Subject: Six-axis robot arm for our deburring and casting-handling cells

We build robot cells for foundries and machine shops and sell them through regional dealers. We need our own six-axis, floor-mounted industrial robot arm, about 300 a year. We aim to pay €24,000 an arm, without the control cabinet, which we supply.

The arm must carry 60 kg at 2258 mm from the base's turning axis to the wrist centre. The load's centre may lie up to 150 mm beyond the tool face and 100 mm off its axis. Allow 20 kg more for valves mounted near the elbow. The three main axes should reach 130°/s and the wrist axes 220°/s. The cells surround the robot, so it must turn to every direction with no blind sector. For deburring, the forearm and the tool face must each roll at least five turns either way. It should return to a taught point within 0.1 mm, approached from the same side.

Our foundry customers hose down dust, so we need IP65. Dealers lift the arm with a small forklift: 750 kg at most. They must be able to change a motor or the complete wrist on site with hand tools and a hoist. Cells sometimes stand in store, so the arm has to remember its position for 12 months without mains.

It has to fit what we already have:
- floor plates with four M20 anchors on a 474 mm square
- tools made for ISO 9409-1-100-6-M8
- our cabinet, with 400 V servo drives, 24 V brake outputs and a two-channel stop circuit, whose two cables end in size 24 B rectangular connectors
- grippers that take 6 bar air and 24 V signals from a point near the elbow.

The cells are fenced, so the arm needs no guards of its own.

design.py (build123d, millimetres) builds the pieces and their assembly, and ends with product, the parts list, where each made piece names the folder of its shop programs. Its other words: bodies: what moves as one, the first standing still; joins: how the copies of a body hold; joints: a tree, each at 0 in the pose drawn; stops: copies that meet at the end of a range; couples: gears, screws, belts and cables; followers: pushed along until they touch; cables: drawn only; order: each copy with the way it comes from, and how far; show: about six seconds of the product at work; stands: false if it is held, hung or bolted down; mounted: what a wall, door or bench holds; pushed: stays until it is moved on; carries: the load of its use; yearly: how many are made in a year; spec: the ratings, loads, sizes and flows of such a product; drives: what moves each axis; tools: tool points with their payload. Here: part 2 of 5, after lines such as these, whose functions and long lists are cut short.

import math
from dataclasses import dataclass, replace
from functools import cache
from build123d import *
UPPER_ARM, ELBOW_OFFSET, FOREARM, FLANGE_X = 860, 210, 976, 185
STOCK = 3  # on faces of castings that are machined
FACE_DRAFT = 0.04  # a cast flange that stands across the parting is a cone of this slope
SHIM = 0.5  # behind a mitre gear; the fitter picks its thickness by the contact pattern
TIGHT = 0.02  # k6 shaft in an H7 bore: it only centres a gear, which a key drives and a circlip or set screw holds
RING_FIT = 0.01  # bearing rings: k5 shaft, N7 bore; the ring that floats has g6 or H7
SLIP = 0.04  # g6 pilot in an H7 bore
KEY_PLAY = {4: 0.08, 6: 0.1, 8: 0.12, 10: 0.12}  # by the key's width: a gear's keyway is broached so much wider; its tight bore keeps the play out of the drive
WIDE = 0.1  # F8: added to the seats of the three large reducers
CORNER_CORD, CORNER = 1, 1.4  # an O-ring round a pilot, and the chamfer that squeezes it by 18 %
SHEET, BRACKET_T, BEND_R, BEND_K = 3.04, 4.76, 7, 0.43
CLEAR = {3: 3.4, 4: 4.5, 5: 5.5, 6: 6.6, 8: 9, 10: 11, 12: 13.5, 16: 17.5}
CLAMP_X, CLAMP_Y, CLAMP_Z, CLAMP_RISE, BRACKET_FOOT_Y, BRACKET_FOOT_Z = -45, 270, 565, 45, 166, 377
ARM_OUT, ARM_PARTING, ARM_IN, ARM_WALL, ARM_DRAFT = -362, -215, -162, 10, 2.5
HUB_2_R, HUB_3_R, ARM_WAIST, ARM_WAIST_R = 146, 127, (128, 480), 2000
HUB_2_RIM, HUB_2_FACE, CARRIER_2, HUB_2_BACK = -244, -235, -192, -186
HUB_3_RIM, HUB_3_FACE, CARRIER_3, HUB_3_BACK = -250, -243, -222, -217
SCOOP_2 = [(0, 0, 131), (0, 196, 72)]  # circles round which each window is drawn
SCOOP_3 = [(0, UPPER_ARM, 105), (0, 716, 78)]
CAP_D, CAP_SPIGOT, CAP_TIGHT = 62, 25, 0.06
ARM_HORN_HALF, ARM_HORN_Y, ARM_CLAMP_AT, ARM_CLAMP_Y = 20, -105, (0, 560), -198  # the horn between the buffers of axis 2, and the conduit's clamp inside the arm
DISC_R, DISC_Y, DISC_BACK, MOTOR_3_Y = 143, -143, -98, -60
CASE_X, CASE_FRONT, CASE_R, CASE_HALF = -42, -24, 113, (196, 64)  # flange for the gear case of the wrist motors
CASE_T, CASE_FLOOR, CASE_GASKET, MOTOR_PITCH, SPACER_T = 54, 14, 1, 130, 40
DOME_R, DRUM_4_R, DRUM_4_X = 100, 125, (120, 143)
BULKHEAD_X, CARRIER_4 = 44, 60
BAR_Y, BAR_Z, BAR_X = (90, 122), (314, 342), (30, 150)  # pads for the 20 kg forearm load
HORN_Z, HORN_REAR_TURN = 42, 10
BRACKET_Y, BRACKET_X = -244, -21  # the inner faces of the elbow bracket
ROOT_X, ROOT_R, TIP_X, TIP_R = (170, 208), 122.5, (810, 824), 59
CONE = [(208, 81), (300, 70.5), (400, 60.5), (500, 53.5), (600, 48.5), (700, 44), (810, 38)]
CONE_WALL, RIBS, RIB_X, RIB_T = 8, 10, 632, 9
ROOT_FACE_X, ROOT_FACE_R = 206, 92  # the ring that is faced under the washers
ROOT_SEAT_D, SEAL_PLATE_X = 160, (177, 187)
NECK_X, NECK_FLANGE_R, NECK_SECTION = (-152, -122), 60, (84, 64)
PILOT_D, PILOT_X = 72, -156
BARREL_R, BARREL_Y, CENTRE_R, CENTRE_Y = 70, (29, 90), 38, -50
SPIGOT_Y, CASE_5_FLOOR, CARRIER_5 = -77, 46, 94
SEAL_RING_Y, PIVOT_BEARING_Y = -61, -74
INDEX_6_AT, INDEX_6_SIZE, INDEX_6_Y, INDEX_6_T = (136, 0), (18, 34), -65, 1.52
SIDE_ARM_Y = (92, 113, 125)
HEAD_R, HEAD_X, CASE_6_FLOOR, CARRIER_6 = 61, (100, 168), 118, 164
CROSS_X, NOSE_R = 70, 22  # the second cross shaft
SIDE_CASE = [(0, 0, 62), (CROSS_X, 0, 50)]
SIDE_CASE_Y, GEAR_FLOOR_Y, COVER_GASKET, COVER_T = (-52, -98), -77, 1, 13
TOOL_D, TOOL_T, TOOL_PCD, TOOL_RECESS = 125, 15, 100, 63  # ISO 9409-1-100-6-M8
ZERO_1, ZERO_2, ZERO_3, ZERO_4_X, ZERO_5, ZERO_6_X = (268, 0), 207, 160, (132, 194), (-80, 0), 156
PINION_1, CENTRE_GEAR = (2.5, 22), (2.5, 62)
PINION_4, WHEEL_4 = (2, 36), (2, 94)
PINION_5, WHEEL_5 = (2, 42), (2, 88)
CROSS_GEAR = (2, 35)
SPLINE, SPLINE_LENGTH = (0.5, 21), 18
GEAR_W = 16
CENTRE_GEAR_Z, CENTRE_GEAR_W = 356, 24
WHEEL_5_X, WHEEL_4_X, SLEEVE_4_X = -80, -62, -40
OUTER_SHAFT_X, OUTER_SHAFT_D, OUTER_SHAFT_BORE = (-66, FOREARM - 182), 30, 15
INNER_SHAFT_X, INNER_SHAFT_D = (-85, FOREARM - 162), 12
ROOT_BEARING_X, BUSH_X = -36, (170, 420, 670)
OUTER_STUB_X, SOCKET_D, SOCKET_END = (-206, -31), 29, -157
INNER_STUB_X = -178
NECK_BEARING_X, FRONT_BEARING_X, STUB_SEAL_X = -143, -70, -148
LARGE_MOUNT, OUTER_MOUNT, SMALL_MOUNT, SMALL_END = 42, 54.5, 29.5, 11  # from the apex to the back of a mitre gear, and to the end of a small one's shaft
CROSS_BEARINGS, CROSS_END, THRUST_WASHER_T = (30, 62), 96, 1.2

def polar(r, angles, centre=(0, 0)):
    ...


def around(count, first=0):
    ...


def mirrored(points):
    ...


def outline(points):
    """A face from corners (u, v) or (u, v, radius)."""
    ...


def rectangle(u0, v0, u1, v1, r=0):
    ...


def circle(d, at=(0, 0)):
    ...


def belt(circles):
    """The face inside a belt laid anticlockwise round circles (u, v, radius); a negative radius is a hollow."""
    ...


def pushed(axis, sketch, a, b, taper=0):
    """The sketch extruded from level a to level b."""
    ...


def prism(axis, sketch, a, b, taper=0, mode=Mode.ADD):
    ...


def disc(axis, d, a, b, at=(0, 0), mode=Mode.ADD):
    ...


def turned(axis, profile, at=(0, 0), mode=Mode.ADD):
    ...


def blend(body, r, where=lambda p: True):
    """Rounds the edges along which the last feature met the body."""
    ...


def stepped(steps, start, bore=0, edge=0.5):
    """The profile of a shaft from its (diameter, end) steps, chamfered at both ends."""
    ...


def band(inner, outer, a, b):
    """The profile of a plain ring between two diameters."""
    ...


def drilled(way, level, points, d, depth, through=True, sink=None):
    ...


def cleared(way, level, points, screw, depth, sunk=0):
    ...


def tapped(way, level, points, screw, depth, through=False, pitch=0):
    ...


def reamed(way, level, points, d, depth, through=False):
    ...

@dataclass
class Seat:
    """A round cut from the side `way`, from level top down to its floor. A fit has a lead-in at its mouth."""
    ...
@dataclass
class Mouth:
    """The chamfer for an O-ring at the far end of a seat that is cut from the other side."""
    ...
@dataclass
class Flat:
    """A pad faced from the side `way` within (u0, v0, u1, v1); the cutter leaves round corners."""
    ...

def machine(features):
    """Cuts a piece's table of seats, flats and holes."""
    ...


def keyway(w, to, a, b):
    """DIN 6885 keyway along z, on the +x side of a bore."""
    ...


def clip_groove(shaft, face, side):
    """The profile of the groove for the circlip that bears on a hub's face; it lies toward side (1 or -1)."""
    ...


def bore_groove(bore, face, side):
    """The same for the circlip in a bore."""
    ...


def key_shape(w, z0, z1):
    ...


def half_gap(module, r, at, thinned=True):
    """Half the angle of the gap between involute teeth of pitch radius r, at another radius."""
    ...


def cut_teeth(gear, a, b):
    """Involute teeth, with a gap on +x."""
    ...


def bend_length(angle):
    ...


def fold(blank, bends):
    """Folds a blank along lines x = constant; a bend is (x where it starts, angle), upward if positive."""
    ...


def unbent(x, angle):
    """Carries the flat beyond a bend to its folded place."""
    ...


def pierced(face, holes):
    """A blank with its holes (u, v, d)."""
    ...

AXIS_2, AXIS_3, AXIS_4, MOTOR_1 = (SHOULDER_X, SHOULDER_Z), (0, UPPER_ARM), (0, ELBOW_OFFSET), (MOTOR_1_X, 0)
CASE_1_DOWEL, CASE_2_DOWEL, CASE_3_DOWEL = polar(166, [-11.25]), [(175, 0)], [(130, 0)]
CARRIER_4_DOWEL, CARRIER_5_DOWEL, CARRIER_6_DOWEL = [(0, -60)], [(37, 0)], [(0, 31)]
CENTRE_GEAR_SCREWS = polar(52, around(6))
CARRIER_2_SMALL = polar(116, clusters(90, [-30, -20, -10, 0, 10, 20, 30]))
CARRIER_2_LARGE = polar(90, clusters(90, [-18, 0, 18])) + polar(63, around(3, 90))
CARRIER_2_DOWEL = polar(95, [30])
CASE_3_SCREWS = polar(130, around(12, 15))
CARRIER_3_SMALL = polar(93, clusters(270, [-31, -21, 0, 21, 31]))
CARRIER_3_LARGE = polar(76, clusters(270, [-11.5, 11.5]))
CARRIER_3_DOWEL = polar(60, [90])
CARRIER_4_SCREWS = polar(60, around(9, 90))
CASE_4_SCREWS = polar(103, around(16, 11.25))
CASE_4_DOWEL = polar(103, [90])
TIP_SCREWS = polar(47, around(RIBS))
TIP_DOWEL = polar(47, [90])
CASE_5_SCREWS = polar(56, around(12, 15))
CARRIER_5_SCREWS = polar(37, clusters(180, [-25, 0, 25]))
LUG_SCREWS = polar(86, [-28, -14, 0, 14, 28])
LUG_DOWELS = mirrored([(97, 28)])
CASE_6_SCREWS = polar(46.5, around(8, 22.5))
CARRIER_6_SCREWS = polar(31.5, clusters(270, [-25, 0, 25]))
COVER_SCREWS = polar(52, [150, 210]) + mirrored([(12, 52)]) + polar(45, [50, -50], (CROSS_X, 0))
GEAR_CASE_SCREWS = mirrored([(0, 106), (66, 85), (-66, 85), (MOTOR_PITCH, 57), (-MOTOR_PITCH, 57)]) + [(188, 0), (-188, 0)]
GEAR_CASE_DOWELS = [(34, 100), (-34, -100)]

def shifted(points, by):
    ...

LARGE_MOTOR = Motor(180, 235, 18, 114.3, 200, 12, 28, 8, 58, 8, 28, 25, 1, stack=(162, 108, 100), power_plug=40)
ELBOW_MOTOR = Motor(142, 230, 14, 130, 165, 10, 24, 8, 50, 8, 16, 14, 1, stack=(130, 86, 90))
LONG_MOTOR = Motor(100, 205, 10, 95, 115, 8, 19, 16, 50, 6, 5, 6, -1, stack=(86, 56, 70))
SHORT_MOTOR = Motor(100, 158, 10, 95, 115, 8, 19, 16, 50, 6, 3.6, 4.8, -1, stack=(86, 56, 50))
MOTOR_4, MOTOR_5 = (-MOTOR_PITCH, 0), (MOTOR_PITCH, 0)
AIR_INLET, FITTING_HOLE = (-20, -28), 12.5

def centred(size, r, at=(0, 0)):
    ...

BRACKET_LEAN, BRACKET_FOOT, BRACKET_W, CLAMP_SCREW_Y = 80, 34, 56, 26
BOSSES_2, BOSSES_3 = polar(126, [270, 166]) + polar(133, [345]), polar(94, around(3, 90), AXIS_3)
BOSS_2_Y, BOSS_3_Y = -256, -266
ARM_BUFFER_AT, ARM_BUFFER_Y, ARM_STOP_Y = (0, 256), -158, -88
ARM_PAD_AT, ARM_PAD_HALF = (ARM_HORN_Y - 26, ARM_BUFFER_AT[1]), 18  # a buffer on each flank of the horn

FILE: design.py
ARM = {
    "shoulder face": Seat("+y", 310, HUB_2_BACK + STOCK, HUB_2_BACK, cast_d=70),
    "shoulder seat": Seat("+y", 274 + WIDE, HUB_2_BACK, CARRIER_2, fit=True, cast_d=68),
    "elbow face": Seat("+y", 244, HUB_3_BACK + STOCK, HUB_3_BACK, AXIS_3, cast_d=76),
    "elbow seat": Seat("+y", 204 + WIDE, HUB_3_BACK, CARRIER_3, AXIS_3, True, 72),
    "front flank": Flat("+y", (ARM_HORN_HALF, 208, 56, 304), ARM_HORN_Y, ARM_BUFFER_Y),
    "rear flank": Flat("+y", (-56, 208, -ARM_HORN_HALF, 304), ARM_HORN_Y, ARM_BUFFER_Y),
    "shoulder small": drilled("-y", HUB_2_FACE - 1, CARRIER_2_SMALL, CLEAR[12], CARRIER_2 - HUB_2_FACE + 1, sink=(19, 2)),
    "shoulder large": drilled("-y", HUB_2_FACE - 1, CARRIER_2_LARGE, CLEAR[16], CARRIER_2 - HUB_2_FACE + 1, sink=(25, 2)),
    "elbow small": drilled("-y", HUB_3_FACE - 1, shifted(CARRIER_3_SMALL, AXIS_3), CLEAR[8], CARRIER_3 - HUB_3_FACE + 1, sink=(14, 2)),
    "elbow large": drilled("-y", HUB_3_FACE - 1, shifted(CARRIER_3_LARGE, AXIS_3), CLEAR[16], CARRIER_3 - HUB_3_FACE + 1, sink=(25, 2)),
    "shoulder bosses": tapped("-y", BOSS_2_Y, BOSSES_2[::2], 8, 14),
    "earth": tapped("-y", BOSS_2_Y, BOSSES_2[1:2], 6, 12),
    "elbow bosses": tapped("-y", BOSS_3_Y, BOSSES_3, 8, 14),
    "jacking thread": tapped("-y", HUB_2_FACE - 1, polar(112, [145]), 10, CARRIER_2 - HUB_2_FACE + 1, through=True),
    "shoulder cap": reamed("-y", HUB_2_FACE - 1, [(0, 0)], CAP_SPIGOT, 24, through=True),
    "elbow cap": reamed("-y", HUB_3_FACE - 1, [AXIS_3], CAP_SPIGOT, 16, through=True),
    "shoulder dowel": reamed("+y", CARRIER_2, CARRIER_2_DOWEL, 10, 14),
    "elbow dowel": reamed("+y", CARRIER_3, shifted(CARRIER_3_DOWEL, AXIS_3), 10, 12),
    "buffers": tapped("+x", ARM_HORN_HALF, shifted(mirrored([(0, ARM_PAD_HALF)]), ARM_PAD_AT), 8, 2 * ARM_HORN_HALF, through=True),
    "conduit clamp": cleared("+y", ARM_IN, shifted([(CLAMP_SCREW_Y, 0), (-CLAMP_SCREW_Y, 0)], ARM_CLAMP_AT), 6, ARM_IN - ARM_CLAMP_Y),
    "zero 2": reamed("+y", ARM_IN, [(0, ZERO_2)], 8, 14),
    "zero 3": reamed("+y", ARM_IN, [(0, UPPER_ARM - ZERO_3)], 8, 14),
    "clamp holes": drilled("+y", ARM_IN, [(-55, 682), (55, 682)], 9, 48),  # for the mill's clamps
    "clamp holes, relief": drilled("+y", HUB_2_BACK - 1, [(-52, 176), (52, 176)], 9, 30),
}


def arm_plan(inset=0):
    """Two hubs joined by slightly hollow flanks."""
    x, z, hollow = ARM_WAIST[0] + ARM_WAIST_R, ARM_WAIST[1], -ARM_WAIST_R - inset
    return belt([(0, 0, HUB_2_R - inset), (x, z, hollow), (*AXIS_3, HUB_3_R - inset), (-x, z, hollow)])


def arm_bar(inset):
    """The arm's rounded box, drafted both ways from the parting."""
    with BuildPart() as bar:
        prism("y", arm_plan(inset), ARM_PARTING, ARM_OUT + inset, ARM_DRAFT)
        prism("y", arm_plan(inset), ARM_PARTING, ARM_IN - inset, ARM_DRAFT)
        fillet(bar.edges().group_by(Axis.Y)[0], 24 - inset)
        fillet(bar.edges().group_by(Axis.Y)[-1], 16 - inset)
    return bar.part


@cache
def arm_skin():
    with BuildPart() as skin:
        add(arm_bar(0))
        prism("x", outline([(HUB_2_RIM, -200), (HUB_2_RIM, -22, 70), (-400, 156), (-400, -200)]), -200, 200, mode=Mode.SUBTRACT)
        blend(skin, 6)
        prism("x", outline([(HUB_3_RIM, 1000), (HUB_3_RIM, 800, 50), (-400, 697), (-400, 1000)]), -200, 200, mode=Mode.SUBTRACT)
        blend(skin, 6)
        for scoop, floor in ((SCOOP_2, HUB_2_FACE - 1), (SCOOP_3, HUB_3_FACE - 1)):
            prism("y", belt(scoop), floor, -400, -1.5, Mode.SUBTRACT)
            blend(skin, 4, lambda p: p.Y < floor - 2)
        # reliefs for the reducers, and the hollows in which the input gears end
        turned("y", [(0, -212), (33, -212, 4), (36, HUB_2_BACK + STOCK), (152, HUB_2_BACK + STOCK), (156, HUB_2_BACK - 1), (192, HUB_2_BACK - 1, 10), (222, -156), (0, -156)], mode=Mode.SUBTRACT)
        turned("y", [(0, -228), (36, -228, 3), (39, HUB_3_BACK + STOCK), (123, HUB_3_BACK + STOCK), (146, -184, 30), (184, -156), (0, -156)], AXIS_3, Mode.SUBTRACT)
        for at, d in zip(BOSSES_2, (31, 31, 20)):
            prism("y", circle(d, at), HUB_2_FACE + 2, BOSS_2_Y, 3)
        for at in BOSSES_3:
            prism("y", circle(38, at), HUB_3_FACE + 2, BOSS_3_Y, 3)
        prism("y", rectangle(-48, 219, 48, 296, 8), ARM_IN - 4, ARM_BUFFER_Y + STOCK, 3)
        prism("y", centred((2 * ARM_HORN_HALF + 8, 72), 5, ARM_BUFFER_AT), ARM_IN, ARM_HORN_Y, 2)
        for z in (ZERO_2, UPPER_ARM - ZERO_3):
            prism("y", circle(24, (0, z)), ARM_IN - 24, ARM_IN, 3)
        prism("y", rectangle(-29, 644, 29, 683, 6), ARM_IN - 4, ARM_STOP_Y, 2)  # strikes the elbow's buffers
    return skin.part


@cache
def arm_core():
    with BuildPart() as core:
        add(arm_bar(ARM_WALL))
        floor = ARM_IN - ARM_WALL - 1
        prism("x", outline([(HUB_2_FACE - 3, 132), (floor, 240, 60), (floor, 630, 60), (HUB_3_FACE - 3, 752), (-285, 760), (-400, 684), (-400, 176), (-300, 62), (HUB_2_FACE - 3, 62)]), -200, 200, mode=Mode.INTERSECT)
        prism("y", rectangle(-70, 185, 70, 335, 30), ARM_IN, -188, 30, Mode.SUBTRACT)  # the wall is thicker under the horn
        for mouth in ARM["conduit clamp"].mouths:
            prism("y", circle(26, (mouth.X, mouth.Z)), ARM_IN, ARM_CLAMP_Y, 5, Mode.SUBTRACT)
    return core.part


@cache
def make_upper_arm():
    with BuildPart() as arm:
        add(arm_skin())
        add(arm_core(), mode=Mode.SUBTRACT)
        machine(ARM)
    return arm.part


CAP_PROFILE = [(0, -14), (CAP_SPIGOT / 2 - 1, -14), ((CAP_SPIGOT + CAP_TIGHT) / 2, -13), ((CAP_SPIGOT + CAP_TIGHT) / 2, 0), (CAP_D / 2, 0), (CAP_D / 2, 20, 4), (0, 20)]


@cache
def make_hub_cap():
    with BuildPart() as cap:
        turned("z", CAP_PROFILE)
    return cap.part


# ================================================================ elbow

REAR_HORN = Rot(0, HORN_REAR_TURN, 0)
HORN_BUFFER_AT = (186, -96)
HORN_SCREWS = shifted([(0, -14), (0, 14)], HORN_BUFFER_AT)
OIL_3, OIL_4 = polar(96, [180, 0]), [(160, ELBOW_OFFSET), (-160, ELBOW_OFFSET)]
SEAL_4_X = DRUM_4_X[1] - 16
TAB_SCREWS = [(70, 328), (121, 328), (14, 226)]
ELBOW = {
    "disc face": Seat("-y", 286, DISC_Y - STOCK, DISC_Y, cast_d=228),
    "reducer 3 seat": Seat("-y", 240 + WIDE, DISC_Y, DISC_Y + 26, fit=True, cast_d=228),
    "motor 3 face": Seat("+y", 200, MOTOR_3_Y + STOCK, MOTOR_3_Y, cast_d=116),
    "motor 3 seat": Seat("-y", ELBOW_MOTOR.pilot, DISC_Y + 28, MOTOR_3_Y + STOCK + 1, fit=True, cast_d=116),
    "motor 3 mouth": Mouth("+y", ELBOW_MOTOR.pilot, MOTOR_3_Y),
    "bulkhead face": Seat("-x", 146, BULKHEAD_X - STOCK, BULKHEAD_X, AXIS_4, cast_d=76),
    "drum face": Seat("+x", 2 * DRUM_4_R + 4, DRUM_4_X[1] + STOCK, DRUM_4_X[1], AXIS_4, cast_d=176),
    "seal seat": Seat("+x", 200, DRUM_4_X[1], SEAL_4_X, AXIS_4, True, 176),
    "carrier face": Seat("+x", 164, CARRIER_4 + 4 + STOCK, CARRIER_4 + 4, AXIS_4, cast_d=80),
    "carrier seat": Seat("+x", 150, CARRIER_4 + 4, CARRIER_4, AXIS_4, True, 76),
    "reducer 3 screws": tapped("-y", DISC_Y, CASE_3_SCREWS, 12, 27),
    "motor 3": tapped("+y", MOTOR_3_Y, ELBOW_MOTOR.screws(), 10, 20),
    "oil 3": tapped("+y", DISC_BACK, OIL_3, 10, 17, through=True),
    "zero lug": reamed("-y", DISC_Y + 2, [(0, -ZERO_3)], 8, 16, through=True),
    "zero 4": reamed("+z", ELBOW_OFFSET + DRUM_4_R, [(ZERO_4_X[0], 0)], 6, 10),
    "reducer 3 dowel": reamed("-y", DISC_Y, CASE_3_DOWEL, 8, 12),
    "carrier dowel": reamed("+x", CARRIER_4, shifted(CARRIER_4_DOWEL, AXIS_4), 8, 10),
    "carrier screws": cleared("-x", BULKHEAD_X, shifted(CARRIER_4_SCREWS, AXIS_4), 10, CARRIER_4 - BULKHEAD_X),
    "case screws": tapped("-x", CASE_X, shifted(GEAR_CASE_SCREWS, AXIS_4), 6, 13),
    "case dowels": reamed("-x", CASE_X, shifted(GEAR_CASE_DOWELS, AXIS_4), 6, 10),
    "oil 4": tapped("+x", CASE_FRONT, OIL_4, 10, 10, through=True),
    "load pads": tapped("+z", BAR_Z[1], mirrored([(45, 106), (137, 106)]), 10, 15),
    "bracket": tapped("-y", -BAR_Y[1], TAB_SCREWS, 8, 16),
    "front buffer": tapped("-z", HORN_Z, HORN_SCREWS, 8, 16),
    "rear buffer": tapped("-z", HORN_Z, [(-x, y) for x, y in HORN_SCREWS], 8, 16).placed(REAR_HORN),
}


def blended(middle, sides, r):
    """A round middle joined to its two sides, with the four hollows rounded."""
    face = circle(2 * middle).fuse(*sides).clean().faces()[0]
    return face.fillet_2d(r, [v for v in face.vertices() if abs(math.hypot(v.X, v.Y) - middle) < 0.01 and abs(v.Y) > 1])


def case_outline():
    return blended(CASE_R, [centred((2 * CASE_HALF[0], 2 * CASE_HALF[1]), 16)], 12)


def gear_room():
    return blended(99, [circle(98, at) for at in (MOTOR_4, MOTOR_5)], 50)


@cache
def elbow_skin():
    with BuildPart() as skin:
        turned("y", [(0, DISC_Y - STOCK), (141, DISC_Y - STOCK), (141, DISC_Y + 1), (DISC_R, DISC_Y + 3), (DISC_R, DISC_BACK, 8), (0, DISC_BACK)])
        prism("y", centred((146, 146), 12), DISC_BACK - 4, MOTOR_3_Y + STOCK)
        blend(skin, 6)
        prism("y", belt([(0, -120, 26), (0, -ZERO_3, 13)]), DISC_Y + 2, DISC_Y + 18)
        prism("x", Pos(*AXIS_4) * case_outline(), CASE_X - STOCK, CASE_FRONT)
        turned("x", [(0, CASE_FRONT - 2), (DOME_R + 8, CASE_FRONT - 2), (DOME_R, CASE_FRONT + 10, 12), (DOME_R, DRUM_4_X[0] - 14, 14), (DOME_R + 12, DRUM_4_X[0], 6), (DRUM_4_R, DRUM_4_X[0], 3),
                     (DRUM_4_R, DRUM_4_X[1] + STOCK), (0, DRUM_4_X[1] + STOCK)], AXIS_4)
        # the web between the two axes, and the ribs behind it
        prism("y", outline([(-118, 60), (128, 40), (112, 130, 40), (108, 196, 10), (-36, 196), (-36, 106, 8), (-84, 102)]), -121, DISC_BACK + 6)
        for x0, x1 in ((-36, -20), (27, 43), (90, 106)):
            prism("x", outline([(-110, 76), (-66, 76, 4), (-62, 104), (-20, 135), (-110, 180)]), x0, x1)
        prism("y", outline([(110, 10), (150, HORN_Z, 8), (214, HORN_Z, 2), (214, HORN_Z + 26, 6), (110, HORN_Z + 42)]), -133, -62)
        add(REAR_HORN * pushed("y", outline([(-110, 10), (-150, HORN_Z, 8), (-214, HORN_Z, 2), (-214, HORN_Z + 24, 6), (-90, HORN_Z + 38)]), -133, -62))
        for side in (1, -1):
            prism("x", rectangle(side * BAR_Y[0], BAR_Z[0], side * BAR_Y[1], BAR_Z[1], 3), *BAR_X)
            prism("x", outline([(side * 50, 285), (side * 80, 250), (side * 116, BAR_Z[0] + 4), (side * 94, BAR_Z[1] - 6)]), BAR_X[0] + 4, DRUM_4_X[0] + 4)
        disc("y", 28, -BAR_Y[1], -90, TAB_SCREWS[2])
    return skin.part


@cache
def elbow_core():
    with BuildPart() as core:
        turned("y", [(0, DISC_Y - 25), (117, DISC_Y - 25), (117, DISC_Y + 28, 2), (62, DISC_Y + 28, 2), (60, MOTOR_3_Y + 25), (0, MOTOR_3_Y + 25)])
        prism("x", Pos(*AXIS_4) * gear_room(), CASE_X - 25, CASE_FRONT - 10)
        turned("x", [(0, -50), (89, -50), (89, BULKHEAD_X + 1, 4), (74, BULKHEAD_X + 1), (71, BULKHEAD_X - STOCK), (40, BULKHEAD_X - STOCK), (40, CARRIER_4 + 4 + STOCK), (80, CARRIER_4 + 4 + STOCK),
                     (83, CARRIER_4 + 2), (90, CARRIER_4 + 2, 3), (91, DRUM_4_X[1] + 25), (0, DRUM_4_X[1] + 25)], AXIS_4)
    return core.part


@cache
def make_elbow_housing():
    with BuildPart() as elbow:
        add(elbow_skin())
        add(elbow_core(), mode=Mode.SUBTRACT)
        prism("x", Pos(*AXIS_4) * case_outline(), CASE_X - STOCK, CASE_X, mode=Mode.SUBTRACT)
        machine(ELBOW)
    return elbow.part


# The gear case and the spacer lie with their motor side up
WRIST_MOTOR_SCREWS = [p for at in (MOTOR_4, MOTOR_5, (0, 0)) for p in LONG_MOTOR.screws(at)]
GEAR_CASE = {
    **{f"motor {k + 4} seat": Seat("+z", LONG_MOTOR.pilot, CASE_T, CASE_T - CASE_FLOOR, at, True, lead=CORNER) for k, at in enumerate((MOTOR_4, MOTOR_5, (0, 0)))},
    "motors, in the floor": tapped("+z", CASE_T, [p for p in WRIST_MOTOR_SCREWS if abs(p[0]) < MOTOR_PITCH], 8, CASE_FLOOR, through=True),
    "motors, in the wall": tapped("+z", CASE_T, [p for p in WRIST_MOTOR_SCREWS if abs(p[0]) > MOTOR_PITCH], 8, CASE_FLOOR + 1),
    "screws": cleared("+z", CASE_T, GEAR_CASE_SCREWS, 6, CASE_T),
    "dowels": reamed("-z", 0, [(-u, v) for u, v in GEAR_CASE_DOWELS], 6, 12),
}


@cache
def make_gear_case():
    with BuildPart() as case:
        prism("z", case_outline(), 0, CASE_T)
        prism("z", gear_room(), 0, CASE_T - CASE_FLOOR, mode=Mode.SUBTRACT)
        machine(GEAR_CASE)
    return case.part


def case_gasket_blank():
    holes = GEAR_CASE_SCREWS + [(-u, v) for u, v in GEAR_CASE_DOWELS]
    return pierced(case_outline().cut(gear_room()).faces()[0], [(*p, CLEAR[6]) for p in holes])


@cache
def make_case_gasket():
    with BuildPart() as gasket:
        prism("z", case_gasket_blank(), 0, CASE_GASKET)
    return gasket.part


SPACER_SPIGOT, COUPLING_SCREW_Z = 4, 12

SPACER = {
    "motor seat": Seat("+z", LONG_MOTOR.pilot, SPACER_T, SPACER_T - 5, fit=True, cast_d=70, lead=CORNER),
    "bore": Seat("+z", 76, SPACER_T - 5, -SPACER_SPIGOT),
    "screws": cleared("+z", SPACER_T, LONG_MOTOR.screws(), 8, SPACER_T),
    "access": tapped("-y", -SHORT_MOTOR.square / 2, [(0, COUPLING_SCREW_Z)], 10, 13, through=True),  # to the coupling's set screw
}


def spacer_outline():
    return centred((SHORT_MOTOR.square, SHORT_MOTOR.square), 8)


@cache
def make_motor_spacer():
    with BuildPart() as spacer:
        prism("z", spacer_outline(), 0, SPACER_T)
        turned("z", stepped([(LONG_MOTOR.pilot - SLIP, 1)], -SPACER_SPIGOT))
        machine(SPACER)
    return spacer.part


# The elbow bracket's flat: x and y are the elbow's x and z on the side plate
FIRST_BEND = BRACKET_X - BEND_R
FLANGE_SHIFT = FIRST_BEND + bend_length(90) - BEND_R - BRACKET_Y  # from the elbow's y to the flat's x, between the bends
SECOND_BEND = FLANGE_SHIFT - BAR_Y[1] - BEND_R - BRACKET_T
ELBOW_BENDS = [(FIRST_BEND, -90), (SECOND_BEND, 90)]
FLANGE_FRAME = unbent(*ELBOW_BENDS[0])
TAB_SHIFT = -(FLANGE_FRAME * unbent(*ELBOW_BENDS[1])).position.X
ELBOW_CLAMP_AT, BLOCK_AT = (-178, 215), (-246, 215)
BLOCK_SIZE, BLOCK_SCREW, BLOCK_BORE = (30, 80, CLAMP_RISE), 28, 42
FITTINGS = [(FLANGE_SHIFT + y, 316) for y in (-206, -164)]
FLANGE_HOLES = [*[(*at, FITTING_HOLE) for at in FITTINGS], (FLANGE_SHIFT - 204, 268, 22), (FLANGE_SHIFT + OIL_4[1][0], OIL_4[1][1], 14)]  # the last for the oil plug's key


def elbow_bracket_blank():
    tab = [(x + TAB_SHIFT, z, r) for x, z, r in ((32, 206, 6), (40, 262, 60), (84, 313, 40), (150, 313, 3), (150, 344, 3))]
    rim = [(-266, 172, 5), (FIRST_BEND - 8, 168), (FIRST_BEND + 16, 168), (SECOND_BEND - 22, 192), (SECOND_BEND - 8, 206), *tab, (-92, 344, 10), (-266, 252, 6)]
    holes = [(ELBOW_CLAMP_AT[0], ELBOW_CLAMP_AT[1] + z, CLEAR[6]) for z in (-CLAMP_SCREW_Y, CLAMP_SCREW_Y)] + [(BLOCK_AT[0], BLOCK_AT[1] + z, CLEAR[6]) for z in (-BLOCK_SCREW, BLOCK_SCREW)]
    return pierced(outline(rim), holes + [(x + TAB_SHIFT, z, CLEAR[8]) for x, z in TAB_SCREWS] + FLANGE_HOLES)


@cache
def make_elbow_bracket():
    with BuildPart() as bracket:
        fold(elbow_bracket_blank(), ELBOW_BENDS)
    return bracket.part


BLOCK = {"screws": drilled("+z", BLOCK_SIZE[2], mirrored([(0, BLOCK_SCREW)]), CLEAR[6], BLOCK_SIZE[2], sink=(19, 5))}


@cache
def make_cable_block():
    """Half of the split collar that squeezes a rubber sleeve on the leads where the conduit ends."""
    with BuildPart() as block:
        prism("z", centred(BLOCK_SIZE[:2], 0), 0, BLOCK_SIZE[2])
        disc("x", BLOCK_BORE, -20, 20, (0, 0), Mode.SUBTRACT)
        machine(BLOCK)
    return block.part


# ================================================================ forearm

FORE = {
    "root face": Seat("-x", 260, ROOT_X[0] - STOCK, ROOT_X[0], cast_d=140),
    "root seat": Seat("-x", ROOT_SEAT_D, ROOT_X[0], SEAL_PLATE_X[1], fit=True, cast_d=140),
    "tip face": Seat("+x", 2 * TIP_R + 8, TIP_X[1] + STOCK, TIP_X[1], cast_d=58),
    "tip seat": Seat("+x", PILOT_D, TIP_X[1], FOREARM + PILOT_X - 1, fit=True, cast_d=58, lead=CORNER),
    "root screws": drilled("+x", ROOT_FACE_X, CASE_4_SCREWS, CLEAR[10], ROOT_FACE_X - ROOT_X[0]),
    "root dowel": reamed("-x", ROOT_X[0], CASE_4_DOWEL, 8, 12),
    "tip screws": drilled("+x", TIP_X[1], TIP_SCREWS, CLEAR[8], TIP_X[1] - TIP_X[0]),  # their seats between the ribs are back spot-faced
    "tip dowel": reamed("+x", TIP_X[1], TIP_DOWEL, 6, 8),
    "zero 4": reamed("+z", ROOT_R, [(ZERO_4_X[1], 0)], 6, 10),
}
ROOT_FACE = band(2 * ROOT_FACE_R, 2 * ROOT_R + 4, ROOT_FACE_X, ROOT_FACE_X + 8)


def cone(before, after, inset=0):
    """The forearm's curved cone between two lists of (x, radius) corners, turned about x."""
    curve = [Vector(x, 0, inset - r) for x, r in CONE]
    ring = [curve[-1], *[Vector(x, 0, -r) for x, r in after + before], curve[0]]
    return Solid.revolve(Face(Wire([Edge.make_spline(curve), *[Edge.make_line(a, b) for a, b in zip(ring, ring[1:])]])), 360, Axis.X).rotate(Axis.X, 180 / RIBS)


@cache
def forearm_skin():
    with BuildPart() as skin:
        add(cone([(ROOT_X[1], 0)], [(TIP_X[0], 0)]))
        turned("x", [(0, ROOT_X[0] - STOCK), (ROOT_R, ROOT_X[0] - STOCK), (ROOT_R, ROOT_X[1], 4), (0, ROOT_X[1] + FACE_DRAFT * ROOT_R)])
        blend(skin, 12)
        turned("x", [(0, TIP_X[0]), (TIP_R, TIP_X[0], 3), (TIP_R, TIP_X[1] + STOCK), (0, TIP_X[1] + STOCK)])
        rib = pushed("y", outline([(RIB_X - 20, 36), (TIP_X[0] + 2, 30), (TIP_X[0] + 2, 52), (RIB_X + 60, 49.5), (RIB_X - 20, 45)]), -RIB_T / 2, RIB_T / 2)
        rib = rib.fillet(3.5, [e for e in rib.edges() if e.center().Z > 44 and abs(e.center().Y) > 1 and e.length > 50])
        add([rib.rotate(Axis.X, a) for a in around(RIBS)])
    return skin.part


@cache
def forearm_core():
    with BuildPart() as core:
        add(cone([(ROOT_X[0] - 45, 0), (ROOT_X[0] - 45, 73)], [(TIP_X[1] + 50, 30), (TIP_X[1] + 50, 0)], CONE_WALL))
    return core.part


@cache
def make_forearm():
    with BuildPart() as forearm:
        add(forearm_skin())
        add(forearm_core(), mode=Mode.SUBTRACT)
        turned("x", ROOT_FACE, mode=Mode.SUBTRACT)
        machine(FORE)
    return forearm.part


SEAL_PLATE_OUTSIDE = stepped([(ROOT_SEAT_D + 0.08, SEAL_PLATE_X[1])], SEAL_PLATE_X[0], edge=1)[1:-1]
SEAL_PLATE_INSIDE = [(24.3, SEAL_PLATE_X[0]), (23.5, SEAL_PLATE_X[0] + 0.8), (23.5, SEAL_PLATE_X[1] - 2), (20, SEAL_PLATE_X[1] - 2), (20, SEAL_PLATE_X[1])]


@cache
def make_seal_plate():
    """Pressed into the forearm's root with sealant: with its lip seal it keeps the elbow's oil out of the forearm"""
    with BuildPart() as plate:
        turned("z", SEAL_PLATE_OUTSIDE + SEAL_PLATE_INSIDE[::-1])
    return plate.part


# ================================================================ wrist

PAD_X, PAD_SCREWS = -110, mirrored([(-110, 15)])  # buffers of axis 5
WRIST = {
    "pilot face": Seat("-x", PILOT_D + 10, PILOT_X - STOCK, PILOT_X, cast_d=44),
    "rear bearing seat": Seat("-x", 62, PILOT_X, NECK_BEARING_X + 14, fit=True, cast_d=44),
    "neck bore": Seat("-x", 52, NECK_BEARING_X + 14, -12, fit=True, cast_d=46),
    "barrel face": Seat("+y", 2 * BARREL_R + 8, BARREL_Y[1] + STOCK, BARREL_Y[1], cast_d=116),
    "reducer seat": Seat("+y", 125, BARREL_Y[1], CASE_5_FLOOR, fit=True, cast_d=54),
    "bearing seat": Seat("-y", 32, SPIGOT_Y, -CROSS_BEARINGS[0], fit=True),
    "gear way": Seat("-y", 30, -CROSS_BEARINGS[0], -20),
    "flange screws": tapped("-x", NECK_X[0], TIP_SCREWS, 8, 19),
    "dowel": reamed("-x", NECK_X[0], TIP_DOWEL, 6, 10),
    "reducer screws": tapped("+y", CASE_5_FLOOR, CASE_5_SCREWS, 6, 11),
    "upper buffer": tapped("+z", NECK_SECTION[1] / 2 + 2, PAD_SCREWS, 4, 6),
    "lower buffer": tapped("-z", -NECK_SECTION[1] / 2 - 2, PAD_SCREWS, 4, 6),
    "oil fill": tapped("+z", CENTRE_R, [(0, 0)], 10, 11, through=True),
    "oil drain": tapped("-z", -CENTRE_R, [(0, 0)], 10, 11, through=True),
    "zero 5": reamed("+y", NECK_SECTION[0] / 2, [ZERO_5], 6, 8),
}
WRIST_PILOT = [(PILOT_D / 2 - SLIP / 2, NECK_X[0]), (PILOT_D / 2 - SLIP / 2, PILOT_X + 0.5), (PILOT_D / 2 - SLIP / 2 - 0.5, PILOT_X)]
RING_SEAT_D, PIVOT_SEAT_D = 45 + 0.04, 45 - TIGHT  # the seal's ring is pressed on; the far bearing of axis 5 floats
WRIST_SPIGOT = [(RING_SEAT_D / 2, CENTRE_Y), (RING_SEAT_D / 2, SEAL_RING_Y), (PIVOT_SEAT_D / 2, SEAL_RING_Y), (PIVOT_SEAT_D / 2, SPIGOT_Y + 0.5), (PIVOT_SEAT_D / 2 - 0.5, SPIGOT_Y)]
CLIP_GROOVE, NECK_GROOVE = bore_groove(32, -CROSS_BEARINGS[1] - 10, -1), bore_groove(62, NECK_BEARING_X, -1)


@cache
def wrist_skin():
    with BuildPart() as skin:
        turned("x", [(0, PILOT_X - STOCK), (PILOT_D / 2 + STOCK, PILOT_X - STOCK), (PILOT_D / 2 + STOCK, NECK_X[0] - STOCK), (NECK_FLANGE_R, NECK_X[0] - STOCK), (NECK_FLANGE_R, NECK_X[1] - 2, 6),
                     (0, NECK_X[1] - 2 + FACE_DRAFT * NECK_FLANGE_R)])
        y, z = NECK_SECTION[0] / 2, NECK_SECTION[1] / 2
        prism("x", outline([(y, 0), (y - 1, z, 20), (1 - y, z, 20), (-y, 0), (1 - y, -z, 20), (y - 1, -z, 20)]), NECK_X[1] - 4, -10)  # drafted both ways from the parting
        blend(skin, 5)
        prism("z", centred((26, 54), 4, (PAD_X - 2, 0)), -NECK_SECTION[1] / 2 - 2, NECK_SECTION[1] / 2 + 2)
        prism("z", outline([(NECK_X[1] - 4, -56), (-84, -40), (-84, 40), (NECK_X[1] - 4, 56)]), -5, 5)
        turned("y", [(0, SPIGOT_Y - STOCK), (26, SPIGOT_Y - STOCK), (26, CENTRE_Y - 2), (CENTRE_R, CENTRE_Y - 2), (CENTRE_R, BARREL_Y[0] - 3, 4), (BARREL_R, BARREL_Y[0], 6),
                     (BARREL_R, BARREL_Y[1] + STOCK), (0, BARREL_Y[1] + STOCK)])
        blend(skin, 3)
    return skin.part


@cache
def wrist_core():
    with BuildPart() as core:
        disc("x", 46, NECK_X[0] - 30, 0)
        disc("y", 24, SPIGOT_Y - 16, 0)
        turned("y", [(0, -25), (28, -25, 10), (28, CASE_5_FLOOR + STOCK), (59.5, CASE_5_FLOOR + STOCK), (59.5, BARREL_Y[1] + 25), (0, BARREL_Y[1] + 25)])
    return core.part


@cache
def make_wrist_body():
    with BuildPart() as wrist:
        add(wrist_skin())
        add(wrist_core(), mode=Mode.SUBTRACT)
        turned("y", [(44, CENTRE_Y), *WRIST_SPIGOT, (0, SPIGOT_Y), (0, SPIGOT_Y - 5), (44, SPIGOT_Y - 5)], mode=Mode.SUBTRACT)
        turned("x", [(66, NECK_X[0]), *WRIST_PILOT, (0, PILOT_X), (0, PILOT_X - 5), (66, PILOT_X - 5)], mode=Mode.SUBTRACT)
        machine(WRIST)
        turned("y", CLIP_GROOVE, mode=Mode.SUBTRACT)
        turned("x", NECK_GROOVE, mode=Mode.SUBTRACT)
    return wrist.part


SEAL_RING_W = CENTRE_Y - SEAL_RING_Y
SEAL_RING_OUTSIDE = [(25.7, 0), (26, 0.3), (26, SEAL_RING_W - 1.8), (25.2, SEAL_RING_W)]
SEAL_RING_INSIDE = [(23, 0), (22.5, 0.5), (22.5, SEAL_RING_W - 0.3), (22.8, SEAL_RING_W)]


@cache
def make_seal_ring():
    """The hardened and plunge-ground land for the lip seal of axis 5, with a lead-in"""
    with BuildPart() as ring:
        turned("z", SEAL_RING_OUTSIDE + SEAL_RING_INSIDE[::-1])
    return ring.part


CROSS = (CROSS_X, 0)
INDEX_6_SCREWS = mirrored([(0, 10)])
OIL_6, OIL_CROSS, CASE_SLOPE = [(110, 0)], [(0, -88)], math.degrees(math.asin((SIDE_CASE[0][2] - SIDE_CASE[1][2]) / CROSS_X))
HEAD = {
    "drum face": Seat("+x", 2 * HEAD_R + 8, HEAD_X[1] + STOCK, HEAD_X[1], cast_d=100),
    "reducer seat": Seat("+x", 110, HEAD_X[1], CASE_6_FLOOR, fit=True, cast_d=30),
    "input way": Seat("+x", 34, CASE_6_FLOOR, CROSS_X - 2),
    "case face": Flat("-y", (-72, -72, CROSS_X + 60, 72), SIDE_CASE_Y[1] - STOCK, SIDE_CASE_Y[1]),
    "shaft face": Seat("-y", 50, GEAR_FLOOR_Y - 2, GEAR_FLOOR_Y, CROSS),
    "bearing seat": Seat("-y", 32, GEAR_FLOOR_Y, -CROSS_BEARINGS[0], CROSS, True),
    "gear way": Seat("-y", 30, -CROSS_BEARINGS[0], 16, CROSS),
    "lug face": Flat("+y", (48, -64, 140, 64), SIDE_ARM_Y[0] + STOCK, SIDE_ARM_Y[0]),
    "pivot face": Seat("+y", 84, SIDE_CASE_Y[0] + STOCK, SIDE_CASE_Y[0], cast_d=54),
    "pivot seat": Seat("+y", 68 - RING_FIT, SIDE_CASE_Y[0], PIVOT_BEARING_Y, fit=True, cast_d=54),
    "reducer screws": tapped("+x", CASE_6_FLOOR, CASE_6_SCREWS, 5, 11),
    "cover screws": tapped("-y", SIDE_CASE_Y[1], COVER_SCREWS, 4, 11),
    "lug screws": tapped("+y", SIDE_ARM_Y[0], LUG_SCREWS, 8, 18),
    "lug dowels": reamed("+y", SIDE_ARM_Y[0], LUG_DOWELS, 6, 10),
    "index pad": Flat("-y", (124, -28, 174, 28), INDEX_6_Y - 2, INDEX_6_Y),
    "index screws": tapped("-y", INDEX_6_Y, shifted(INDEX_6_SCREWS, INDEX_6_AT), 4, 5.5),
    "zero 6": reamed("-y", INDEX_6_Y, [(ZERO_6_X, 0)], 4, 5),
}
# The rooms of reducer 6 and of the cross gears each have a plug above and one below, to fill and to drain
HEAD_PLUGS, HEAD_OIL_WAYS = [], []
for way, side in (("+z", 1), ("-z", -1)):
    flank = Rot(0, side * CASE_SLOPE, 0) * Pos(32, 0, 0)
    HEAD_PLUGS += [tapped(way, side * HEAD_R, OIL_6, 8, 10), tapped(way, side * SIDE_CASE[0][2], OIL_CROSS, 8, 10).placed(flank)]
    HEAD_OIL_WAYS += [drilled(way, side * HEAD_R, OIL_6, 5, HEAD_R - 14), drilled(way, side * SIDE_CASE[0][2], OIL_CROSS, 5, 20).placed(flank)]


@cache
def head_skin():
    with BuildPart() as skin:
        turned("x", [(0, CROSS_X), (NOSE_R - 1, CROSS_X), (NOSE_R + 5, HEAD_X[0] - 12, 8), (HEAD_R, HEAD_X[0], 8), (HEAD_R, HEAD_X[1] + STOCK), (0, HEAD_X[1] + STOCK)])
        turned("y", [(0, SIDE_CASE_Y[0] - 5), (NOSE_R, SIDE_CASE_Y[0] - 5), (NOSE_R, 24, 6), (0, 24)], CROSS)
        blend(skin, 3)
        case = pushed("y", belt(SIDE_CASE), SIDE_CASE_Y[0] - 1, SIDE_CASE_Y[1] - STOCK)
        add(case.fillet(7, case.edges().group_by(Axis.Y)[-1]))
        disc("y", 80, SIDE_CASE_Y[0] - 4, SIDE_CASE_Y[0] + STOCK)
        prism("z", outline([(CROSS_X, -20), (CROSS_X, -60), (116, -60), (116, -20)]), -16, 16)
        lug = outline([(48, -52), (104, -52, 12), (128, -26, 20), (128, 26, 20), (104, 52, 12), (48, 52)]).cut(circle(2 * BARREL_R + 6)).faces()[0] & rectangle(58, -60, 140, 60)
        prism("y", lug.faces()[0], 50, SIDE_ARM_Y[0] + STOCK)
        blend(skin, 4)
        prism("z", outline([(77, 12), (104, 12), (124, 54), (77, 54)]), -19, 19)
        blend(skin, 2.5)
        prism("y", rectangle(126, -19, 164, 19, 4), -54, INDEX_6_Y - 2, 3)
    return skin.part


@cache
def head_core():
    with BuildPart() as core:
        turned("x", [(0, CASE_6_FLOOR + STOCK), (52, CASE_6_FLOOR + STOCK), (52, HEAD_X[1] + 25), (0, HEAD_X[1] + 25)])
        prism("y", belt([(0, 0, 40), (CROSS_X, 0, 40)]), GEAR_FLOOR_Y - 2, SIDE_CASE_Y[1] - 25)
        disc("y", 60, GEAR_FLOOR_Y - 3, SIDE_CASE_Y[0] + 20)
        disc("y", 24, GEAR_FLOOR_Y - 3, 13, CROSS)
        disc("x", 22, CROSS_X, CASE_6_FLOOR + STOCK + 1)
    return core.part


@cache
def make_head():
    with BuildPart() as head:
        add(head_skin())
        add(head_core(), mode=Mode.SUBTRACT)
        machine(HEAD)
        machine(dict(enumerate(HEAD_PLUGS + HEAD_OIL_WAYS)))
        turned("y", CLIP_GROOVE, CROSS, Mode.SUBTRACT)
    return head.part


def wrist_index_blank():
    """Its notch points at the zero of axis 6."""
    x, y = INDEX_6_SIZE[0] / 2, INDEX_6_SIZE[1] / 2
    return pierced(outline([(-x, -y, 1), (x, -y, 1), (x, -2), (x - 3, 0, 0.5), (x, 2), (x, y, 1), (-x, y, 1)]), [(*p, CLEAR[4]) for p in INDEX_6_SCREWS])


@cache
def make_wrist_index():
    with BuildPart() as plate:
        prism("z", wrist_index_blank(), 0, INDEX_6_T)
    return plate.part


# The side arm and the cover lie with their outer face up; their y is the head's -z and z
SIDE_T, SIDE_PAD_T, SIDE_CHAMFER = SIDE_ARM_Y[1] - SIDE_ARM_Y[0], SIDE_ARM_Y[2] - SIDE_ARM_Y[0], 1.5
SIDE_ARM = {
    "carrier seat": Seat("-z", 98, 0, CARRIER_5 - SIDE_ARM_Y[0], fit=True),
    "carrier screws": cleared("+z", SIDE_PAD_T, CARRIER_5_SCREWS, 8, SIDE_PAD_T, sunk=9),
    "lug screws": cleared("+z", SIDE_PAD_T, LUG_SCREWS, 8, SIDE_PAD_T, sunk=9),
    "dowels": reamed("-z", 0, LUG_DOWELS, 6, 10),
    "carrier dowel": reamed("-z", CARRIER_5 - SIDE_ARM_Y[0], CARRIER_5_DOWEL, 6, 8),
    "zero 5": reamed("+z", SIDE_T, [ZERO_5], 6, SIDE_T, through=True),
}


def side_arm_outline():
    return belt([(90, -37, 16), (90, 37, 16), (0, 0, 67), (-88, 0, 6), (0, 0, 67)])


def side_pad_outline():
    return belt([(79, -30, 21), (79, 30, 21), (0, 0, 56)])


@cache
def make_side_arm():
    with BuildPart() as arm:
        prism("z", side_arm_outline(), 0, SIDE_T)
        prism("z", side_pad_outline(), SIDE_T, SIDE_PAD_T)
        chamfer(arm.edges().group_by(Axis.Z)[-1], SIDE_CHAMFER)
        machine(SIDE_ARM)
    return arm.part


COVER_CROWN, COVER_SLOPE, COVER_POCKET = 12, 30, 7
COVER_RIM = COVER_T - COVER_CROWN * math.tan(math.radians(COVER_SLOPE))
COVER = {"screws": cleared("+z", COVER_T, COVER_SCREWS, 4, COVER_T, sunk=8)}


def cover_pocket():
    return belt([(0, 0, 39), (CROSS_X, 0, 39)])


@cache
def make_wrist_cover():
    with BuildPart() as cover:
        prism("z", belt(SIDE_CASE), 0, COVER_RIM)
        prism("z", belt(SIDE_CASE), COVER_RIM, COVER_T, 90 - COVER_SLOPE)
        prism("z", cover_pocket(), 0, COVER_POCKET, mode=Mode.SUBTRACT)
        machine(COVER)
    return cover.part


def cover_gasket_blank():
    return pierced(belt(SIDE_CASE).cut(belt([(0, 0, 40), (CROSS_X, 0, 40)])).faces()[0], [(*p, CLEAR[4]) for p in COVER_SCREWS])


@cache
def make_cover_gasket():
    with BuildPart() as gasket:
        prism("z", cover_gasket_blank(), 0, COVER_GASKET)
    return gasket.part


# The tool flange's face is z = 0
TOOL_BACK = CARRIER_6 - FLANGE_X
TOOL_PROFILE = [(0, TOOL_BACK), (37.5, TOOL_BACK), (38 - SLIP / 2, TOOL_BACK + 0.5), (38 - SLIP / 2, -TOOL_T), (TOOL_D / 2 - 1, -TOOL_T), (TOOL_D / 2, 1 - TOOL_T), (TOOL_D / 2, -1), (TOOL_D / 2 - 1, 0),
                (TOOL_RECESS / 2 + 0.5, 0), (TOOL_RECESS / 2, -0.5), (TOOL_RECESS / 2, -6), (20, -6), (20, -10), (0, -10)]
TOOL_GROOVE = band(TOOL_D - 2, TOOL_D + 2, -11.5, -10)
TOOL = {
    "carrier screws": cleared("+z", 0, CARRIER_6_SCREWS, 6, -TOOL_BACK, sunk=12.5),
    "tool screws": tapped("+z", 0, polar(TOOL_PCD / 2, around(6)), 8, TOOL_T, through=True),
    "tool pin": reamed("+z", 0, polar(TOOL_PCD / 2, [270]), 8, TOOL_T, through=True),
    "carrier dowel": reamed("-z", TOOL_BACK, CARRIER_6_DOWEL, 6, 8),
    "zero 6": reamed("-x", -TOOL_D / 2, [(0, -6)], 4, 4),
}


@cache
def make_tool_flange():
    with BuildPart() as flange:
        turned("z", TOOL_PROFILE)
        turned("z", TOOL_GROOVE, mode=Mode.SUBTRACT)
        machine(TOOL)
    return flange.part


# ================================================================ gears and shafts


@dataclass(frozen=True)
class Spur:
    """A spur gear along z: its (diameter, end) steps from z = 0, and where its teeth, bore, recess and keyway lie."""
    gear: tuple
    steps: tuple
    teeth: tuple
    bore: float
    recess: tuple = None  # diameter, depth from z = 0
    key: tuple = None  # width, distance of the keyway's floor from the axis

    @property
    def length(self):
        return self.steps[-1][1]

    @property
    def keyway(self):
        return self.key[0] + KEY_PLAY[self.key[0]], self.key[1]

    def outside(self):
        return stepped(self.steps, 0, edge=0.4)[1:-1]

    def inside(self):
        r, start = self.bore / 2, self.recess[1] if self.recess else 0
        recess = [(self.recess[0] / 2, start), (self.recess[0] / 2, 0)] if self.recess else []
        return [(r + 0.5, self.length), (r, self.length - 0.5), (r, start + 0.5), (r + 0.5, start), *recess]


def tip_d(gear):
    return gear[0] * (gear[1] + 2)


WHEEL_4_SEAT, WHEEL_5_SEAT, CROSS_GEAR_END = SLEEVE_4_X + 5, OUTER_SHAFT_X[0] + 4, CROSS_END - 3  # the faces that the circlips bear on
WHEEL_5_END, CROSS_GEAR_START = SLEEVE_4_X - 2, CROSS_BEARINGS[1] + 10 + THRUST_WASHER_T
CROSS_GEAR_LENGTH = CROSS_GEAR_END - CROSS_GEAR_START
PINION_LENGTH = LONG_MOTOR.tip - LONG_MOTOR.shoulder + 0.5
SPURS = {
    "Pinion 1": Spur(PINION_1, ((42, 22), (tip_d(PINION_1), LARGE_MOTOR.tip - LARGE_MOTOR.shoulder + 0.5)), (22, 50.5), LARGE_MOTOR.shaft, key=(8, 17.3)),
    "Centre gear": Spur(CENTRE_GEAR, ((tip_d(CENTRE_GEAR), CENTRE_GEAR_W),), (0, CENTRE_GEAR_W), 88),
    "Pinion 4": Spur(PINION_4, ((36, 18), (tip_d(PINION_4), PINION_LENGTH)), (18, PINION_LENGTH), LONG_MOTOR.shaft, key=(6, 12.3)),
    "Pinion 5": Spur(PINION_5, ((tip_d(PINION_5), GEAR_W + 0.5), (36, PINION_LENGTH)), (0, GEAR_W + 0.5), LONG_MOTOR.shaft, key=(6, 12.3)),
    "Wheel 4": Spur(WHEEL_4, ((tip_d(WHEEL_4), GEAR_W), (80, 46)), (0, GEAR_W), 50, (66, WHEEL_4_SEAT - WHEEL_4_X), (10, 28.3)),
    "Wheel 5": Spur(WHEEL_5, ((tip_d(WHEEL_5), GEAR_W), (60, WHEEL_5_END - WHEEL_5_X)), (0, GEAR_W), 24, (46, WHEEL_5_SEAT - WHEEL_5_X), (6, 13.8)),
    "Cross gear": Spur(CROSS_GEAR, ((24, CROSS_GEAR_LENGTH - 12), (tip_d(CROSS_GEAR), CROSS_GEAR_LENGTH)), (CROSS_GEAR_LENGTH - 12, CROSS_GEAR_LENGTH), 12, key=(4, 7.8)),
}
CENTRE_GEAR_HOLES = {"screws": cleared("+z", CENTRE_GEAR_W, CENTRE_GEAR_SCREWS, 6, CENTRE_GEAR_W, sunk=7)}


@cache
def spur_gear(name):
    spur = SPURS[name]
    with BuildPart() as gear:
        turned("z", spur.outside() + spur.inside())
        cut_teeth(spur.gear, *spur.teeth)
        if spur.key:
            keyway(*spur.keyway, 0, spur.length)
        else:
            machine(CENTRE_GEAR_HOLES)
    return gear.part


def make_pinion_1():
    return spur_gear("Pinion 1")


def make_centre_gear():
    return spur_gear("Centre gear")


def make_pinion_4():
    return spur_gear("Pinion 4")


def make_pinion_5():
    return spur_gear("Pinion 5")


def make_wheel_4():
    return spur_gear("Wheel 4")


def make_wheel_5():
    return spur_gear("Wheel 5")


def make_cross_gear():
    return spur_gear("Cross gear")


# Shafts lie along z at their x in the forearm, and stubs at their x in the wrist. A keyseat is (width, from, to, distance of its floor from the axis), on +x.
# The outer shaft is located by its bearing at the elbow, and the inner one by motor 6; both float at the wrist.
OUTER_JOURNAL_X, COUPLING_END = FOREARM + OUTER_STUB_X[0] - 4, -68.8
OUTER_PROFILE = stepped([(24 + TIGHT, WHEEL_5_END + 1), (25 + RING_FIT, ROOT_BEARING_X + 7), (28, ROOT_BEARING_X + 11), (OUTER_SHAFT_D, OUTER_JOURNAL_X), (SOCKET_D - SLIP, OUTER_SHAFT_X[1])], OUTER_SHAFT_X[0], OUTER_SHAFT_BORE)
INNER_SEAL_SEAT = (18, 3.5)
OUTER_INSIDE = [(INNER_SEAL_SEAT[0] / 2 + 0.3, OUTER_SHAFT_X[0]), (INNER_SEAL_SEAT[0] / 2, OUTER_SHAFT_X[0] + 0.3), (INNER_SEAL_SEAT[0] / 2, OUTER_SHAFT_X[0] + INNER_SEAL_SEAT[1]), (OUTER_SHAFT_BORE / 2, OUTER_SHAFT_X[0] + INNER_SEAL_SEAT[1]),
                (OUTER_SHAFT_BORE / 2, OUTER_SHAFT_X[1] - 1), (OUTER_SHAFT_BORE / 2 + 1, OUTER_SHAFT_X[1])]
OUTER_GROOVE, CROSS_GROOVE = clip_groove(24, WHEEL_5_SEAT, -1), clip_groove(12, CROSS_GEAR_END, 1)
OUTER_KEYS = [(6, -60, -44, 9.5), (8, OUTER_SHAFT_X[1] - 22, OUTER_SHAFT_X[1] - 2, 10.5)]
SPLINE_X, SPLINE_RELIEF = INNER_SHAFT_X[1] - SPLINE_LENGTH, 10
INNER_END_D = 11 + TIGHT
INNER_PROFILE = stepped([(INNER_END_D, COUPLING_END), (INNER_SHAFT_D, SPLINE_X - SPLINE_RELIEF), (tip_d(SPLINE), INNER_SHAFT_X[1])], INNER_SHAFT_X[0])
INNER_NECK = band(9, INNER_SHAFT_D + 2, SPLINE_X - SPLINE_RELIEF, SPLINE_X)
INNER_KEYS = [(4, -84, -70, 3)]

NEEDLE_SEAT, STUB_CLIP_ROOM = (16, 11), (22, -128)
OUTER_STUB_OUTSIDE = [(18.5, OUTER_STUB_X[0]), (19, OUTER_STUB_X[0] + 0.5), (19, PILOT_X - 4), (20, PILOT_X - 1),
                      *stepped([(40, NECK_BEARING_X), (35 + RING_FIT, NECK_BEARING_X + 19), (30, FRONT_BEARING_X), (25 + RING_FIT, OUTER_STUB_X[1])], PILOT_X)[3:-1]]
OUTER_STUB_REAR = [(SOCKET_D / 2 + 1, OUTER_STUB_X[0]), (SOCKET_D / 2, OUTER_STUB_X[0] + 2), (SOCKET_D / 2, SOCKET_END - 2), (14, SOCKET_END), (14, NECK_BEARING_X + 8), (STUB_CLIP_ROOM[0] / 2, NECK_BEARING_X + 8),
                   (STUB_CLIP_ROOM[0] / 2, STUB_CLIP_ROOM[1])]
OUTER_STUB_FRONT = [(OUTER_SHAFT_BORE / 2, STUB_CLIP_ROOM[1]), (OUTER_SHAFT_BORE / 2, OUTER_STUB_X[1] - NEEDLE_SEAT[1]), (NEEDLE_SEAT[0] / 2, OUTER_STUB_X[1] - NEEDLE_SEAT[1]),
                    (NEEDLE_SEAT[0] / 2, OUTER_STUB_X[1] - 0.4), (NEEDLE_SEAT[0] / 2 + 0.4, OUTER_STUB_X[1])]
OUTER_STUB_GROOVE, STUB_BORE_GROOVE = clip_groove(35, NECK_BEARING_X + 14, 1), bore_groove(28, NECK_BEARING_X, -1)
OUTER_STUB_KEYS = [(8, OUTER_STUB_X[0] - 6, OUTER_STUB_X[0] + 26, 13), (6, -53, -33, 10)]  # the first is the open slot for the outer shaft's key
INNER_STUB_OUTSIDE = [(8.2, INNER_STUB_X), (9, INNER_STUB_X + 2),
                      *stepped([(18, NECK_BEARING_X - 1), (16, NECK_BEARING_X), (INNER_SHAFT_D, -SMALL_MOUNT - SHIM), (10 + TIGHT, -SMALL_END)], INNER_STUB_X)[3:-1]]
INNER_STUB_GROOVE, INNER_STUB_KEYS = clip_groove(12, NECK_BEARING_X + 8, 1), [(3, -28.5, -12.5, 3.2)]
SPLINE_DEPTH = 20

INNER_STUB = {"spline pilot": drilled("-z", INNER_STUB_X, [(0, 0)], 9.6, SPLINE_DEPTH + 5, through=False), "end screw": tapped("+z", -SMALL_END, [(0, 0)], 4, 10)}

CROSS_PROFILE = stepped([(10 + TIGHT, SMALL_MOUNT + SHIM), (12 + RING_FIT, CROSS_BEARINGS[0] + 10), (16, CROSS_BEARINGS[1]), (12 + RING_FIT, CROSS_END)], SMALL_END)
CROSS_KEYS = [(3, 12.5, 28.5, 3.2), (4, 75, 91, 3.5)]
CROSS_SHAFT = {"end screw": tapped("-z", SMALL_END, [(0, 0)], 4, 10)}
BEARING_SPACER_PROFILE = stepped([(28.5, ROOT_BEARING_X - WHEEL_5_END)], 0, 25.2, 0.3)


def keyseats(keys):
    for w, z0, z1, floor in keys:
        prism("x", key_shape(w, z0, z1), floor, 24, mode=Mode.SUBTRACT)


def spline_socket():
    """The corners of the broach that suits the inner shaft's spline."""
    module, teeth = SPLINE
    r = module * teeth / 2
    flank = [(at, math.degrees(half_gap(module, r, at, thinned=False))) for at in (r - module, r - 0.5 * module, r, r + 0.55 * module, r + 1.1 * module)]
    return [polar(at, [turn + side * half])[0] for turn in around(teeth) for side, run in ((-1, flank[::-1]), (1, flank)) for at, half in run]


@cache
def make_outer_shaft():
    """The tube comes with its bore honed to H8."""
    with BuildPart() as shaft:
        turned("z", OUTER_PROFILE[1:-1] + OUTER_INSIDE[::-1])
        turned("z", OUTER_GROOVE, mode=Mode.SUBTRACT)
        keyseats(OUTER_KEYS)
    return shaft.part


@cache
def make_inner_shaft():
    with BuildPart() as shaft:
        turned("z", INNER_PROFILE)
        turned("z", INNER_NECK, mode=Mode.SUBTRACT)
        cut_teeth(SPLINE, SPLINE_X, INNER_SHAFT_X[1])
        keyseats(INNER_KEYS)
    return shaft.part


@cache
def make_outer_stub():
    with BuildPart() as stub:
        turned("z", OUTER_STUB_OUTSIDE + (OUTER_STUB_REAR + OUTER_STUB_FRONT)[::-1])
        for groove in (OUTER_STUB_GROOVE, STUB_BORE_GROOVE):
            turned("z", groove, mode=Mode.SUBTRACT)
        keyseats(OUTER_STUB_KEYS)
    return stub.part


@cache
def make_inner_stub():
    with BuildPart() as stub:
        turned("z", [(0, INNER_STUB_X), *INNER_STUB_OUTSIDE, (0, -SMALL_END)])
        turned("z", INNER_STUB_GROOVE, mode=Mode.SUBTRACT)
        machine(INNER_STUB)
        prism("z", outline(spline_socket()), INNER_STUB_X, INNER_STUB_X + SPLINE_DEPTH, mode=Mode.SUBTRACT)
        keyseats(INNER_STUB_KEYS)
    return stub.part


@cache
def make_cross_shaft():
    with BuildPart() as shaft:
        turned("z", CROSS_PROFILE)
        turned("z", CROSS_GROOVE, mode=Mode.SUBTRACT)
        machine(CROSS_SHAFT)
        keyseats(CROSS_KEYS)
    return shaft.part


@cache
def make_bearing_spacer():
    with BuildPart() as spacer:
        turned("z", BEARING_SPACER_PROFILE)
    return spacer.part
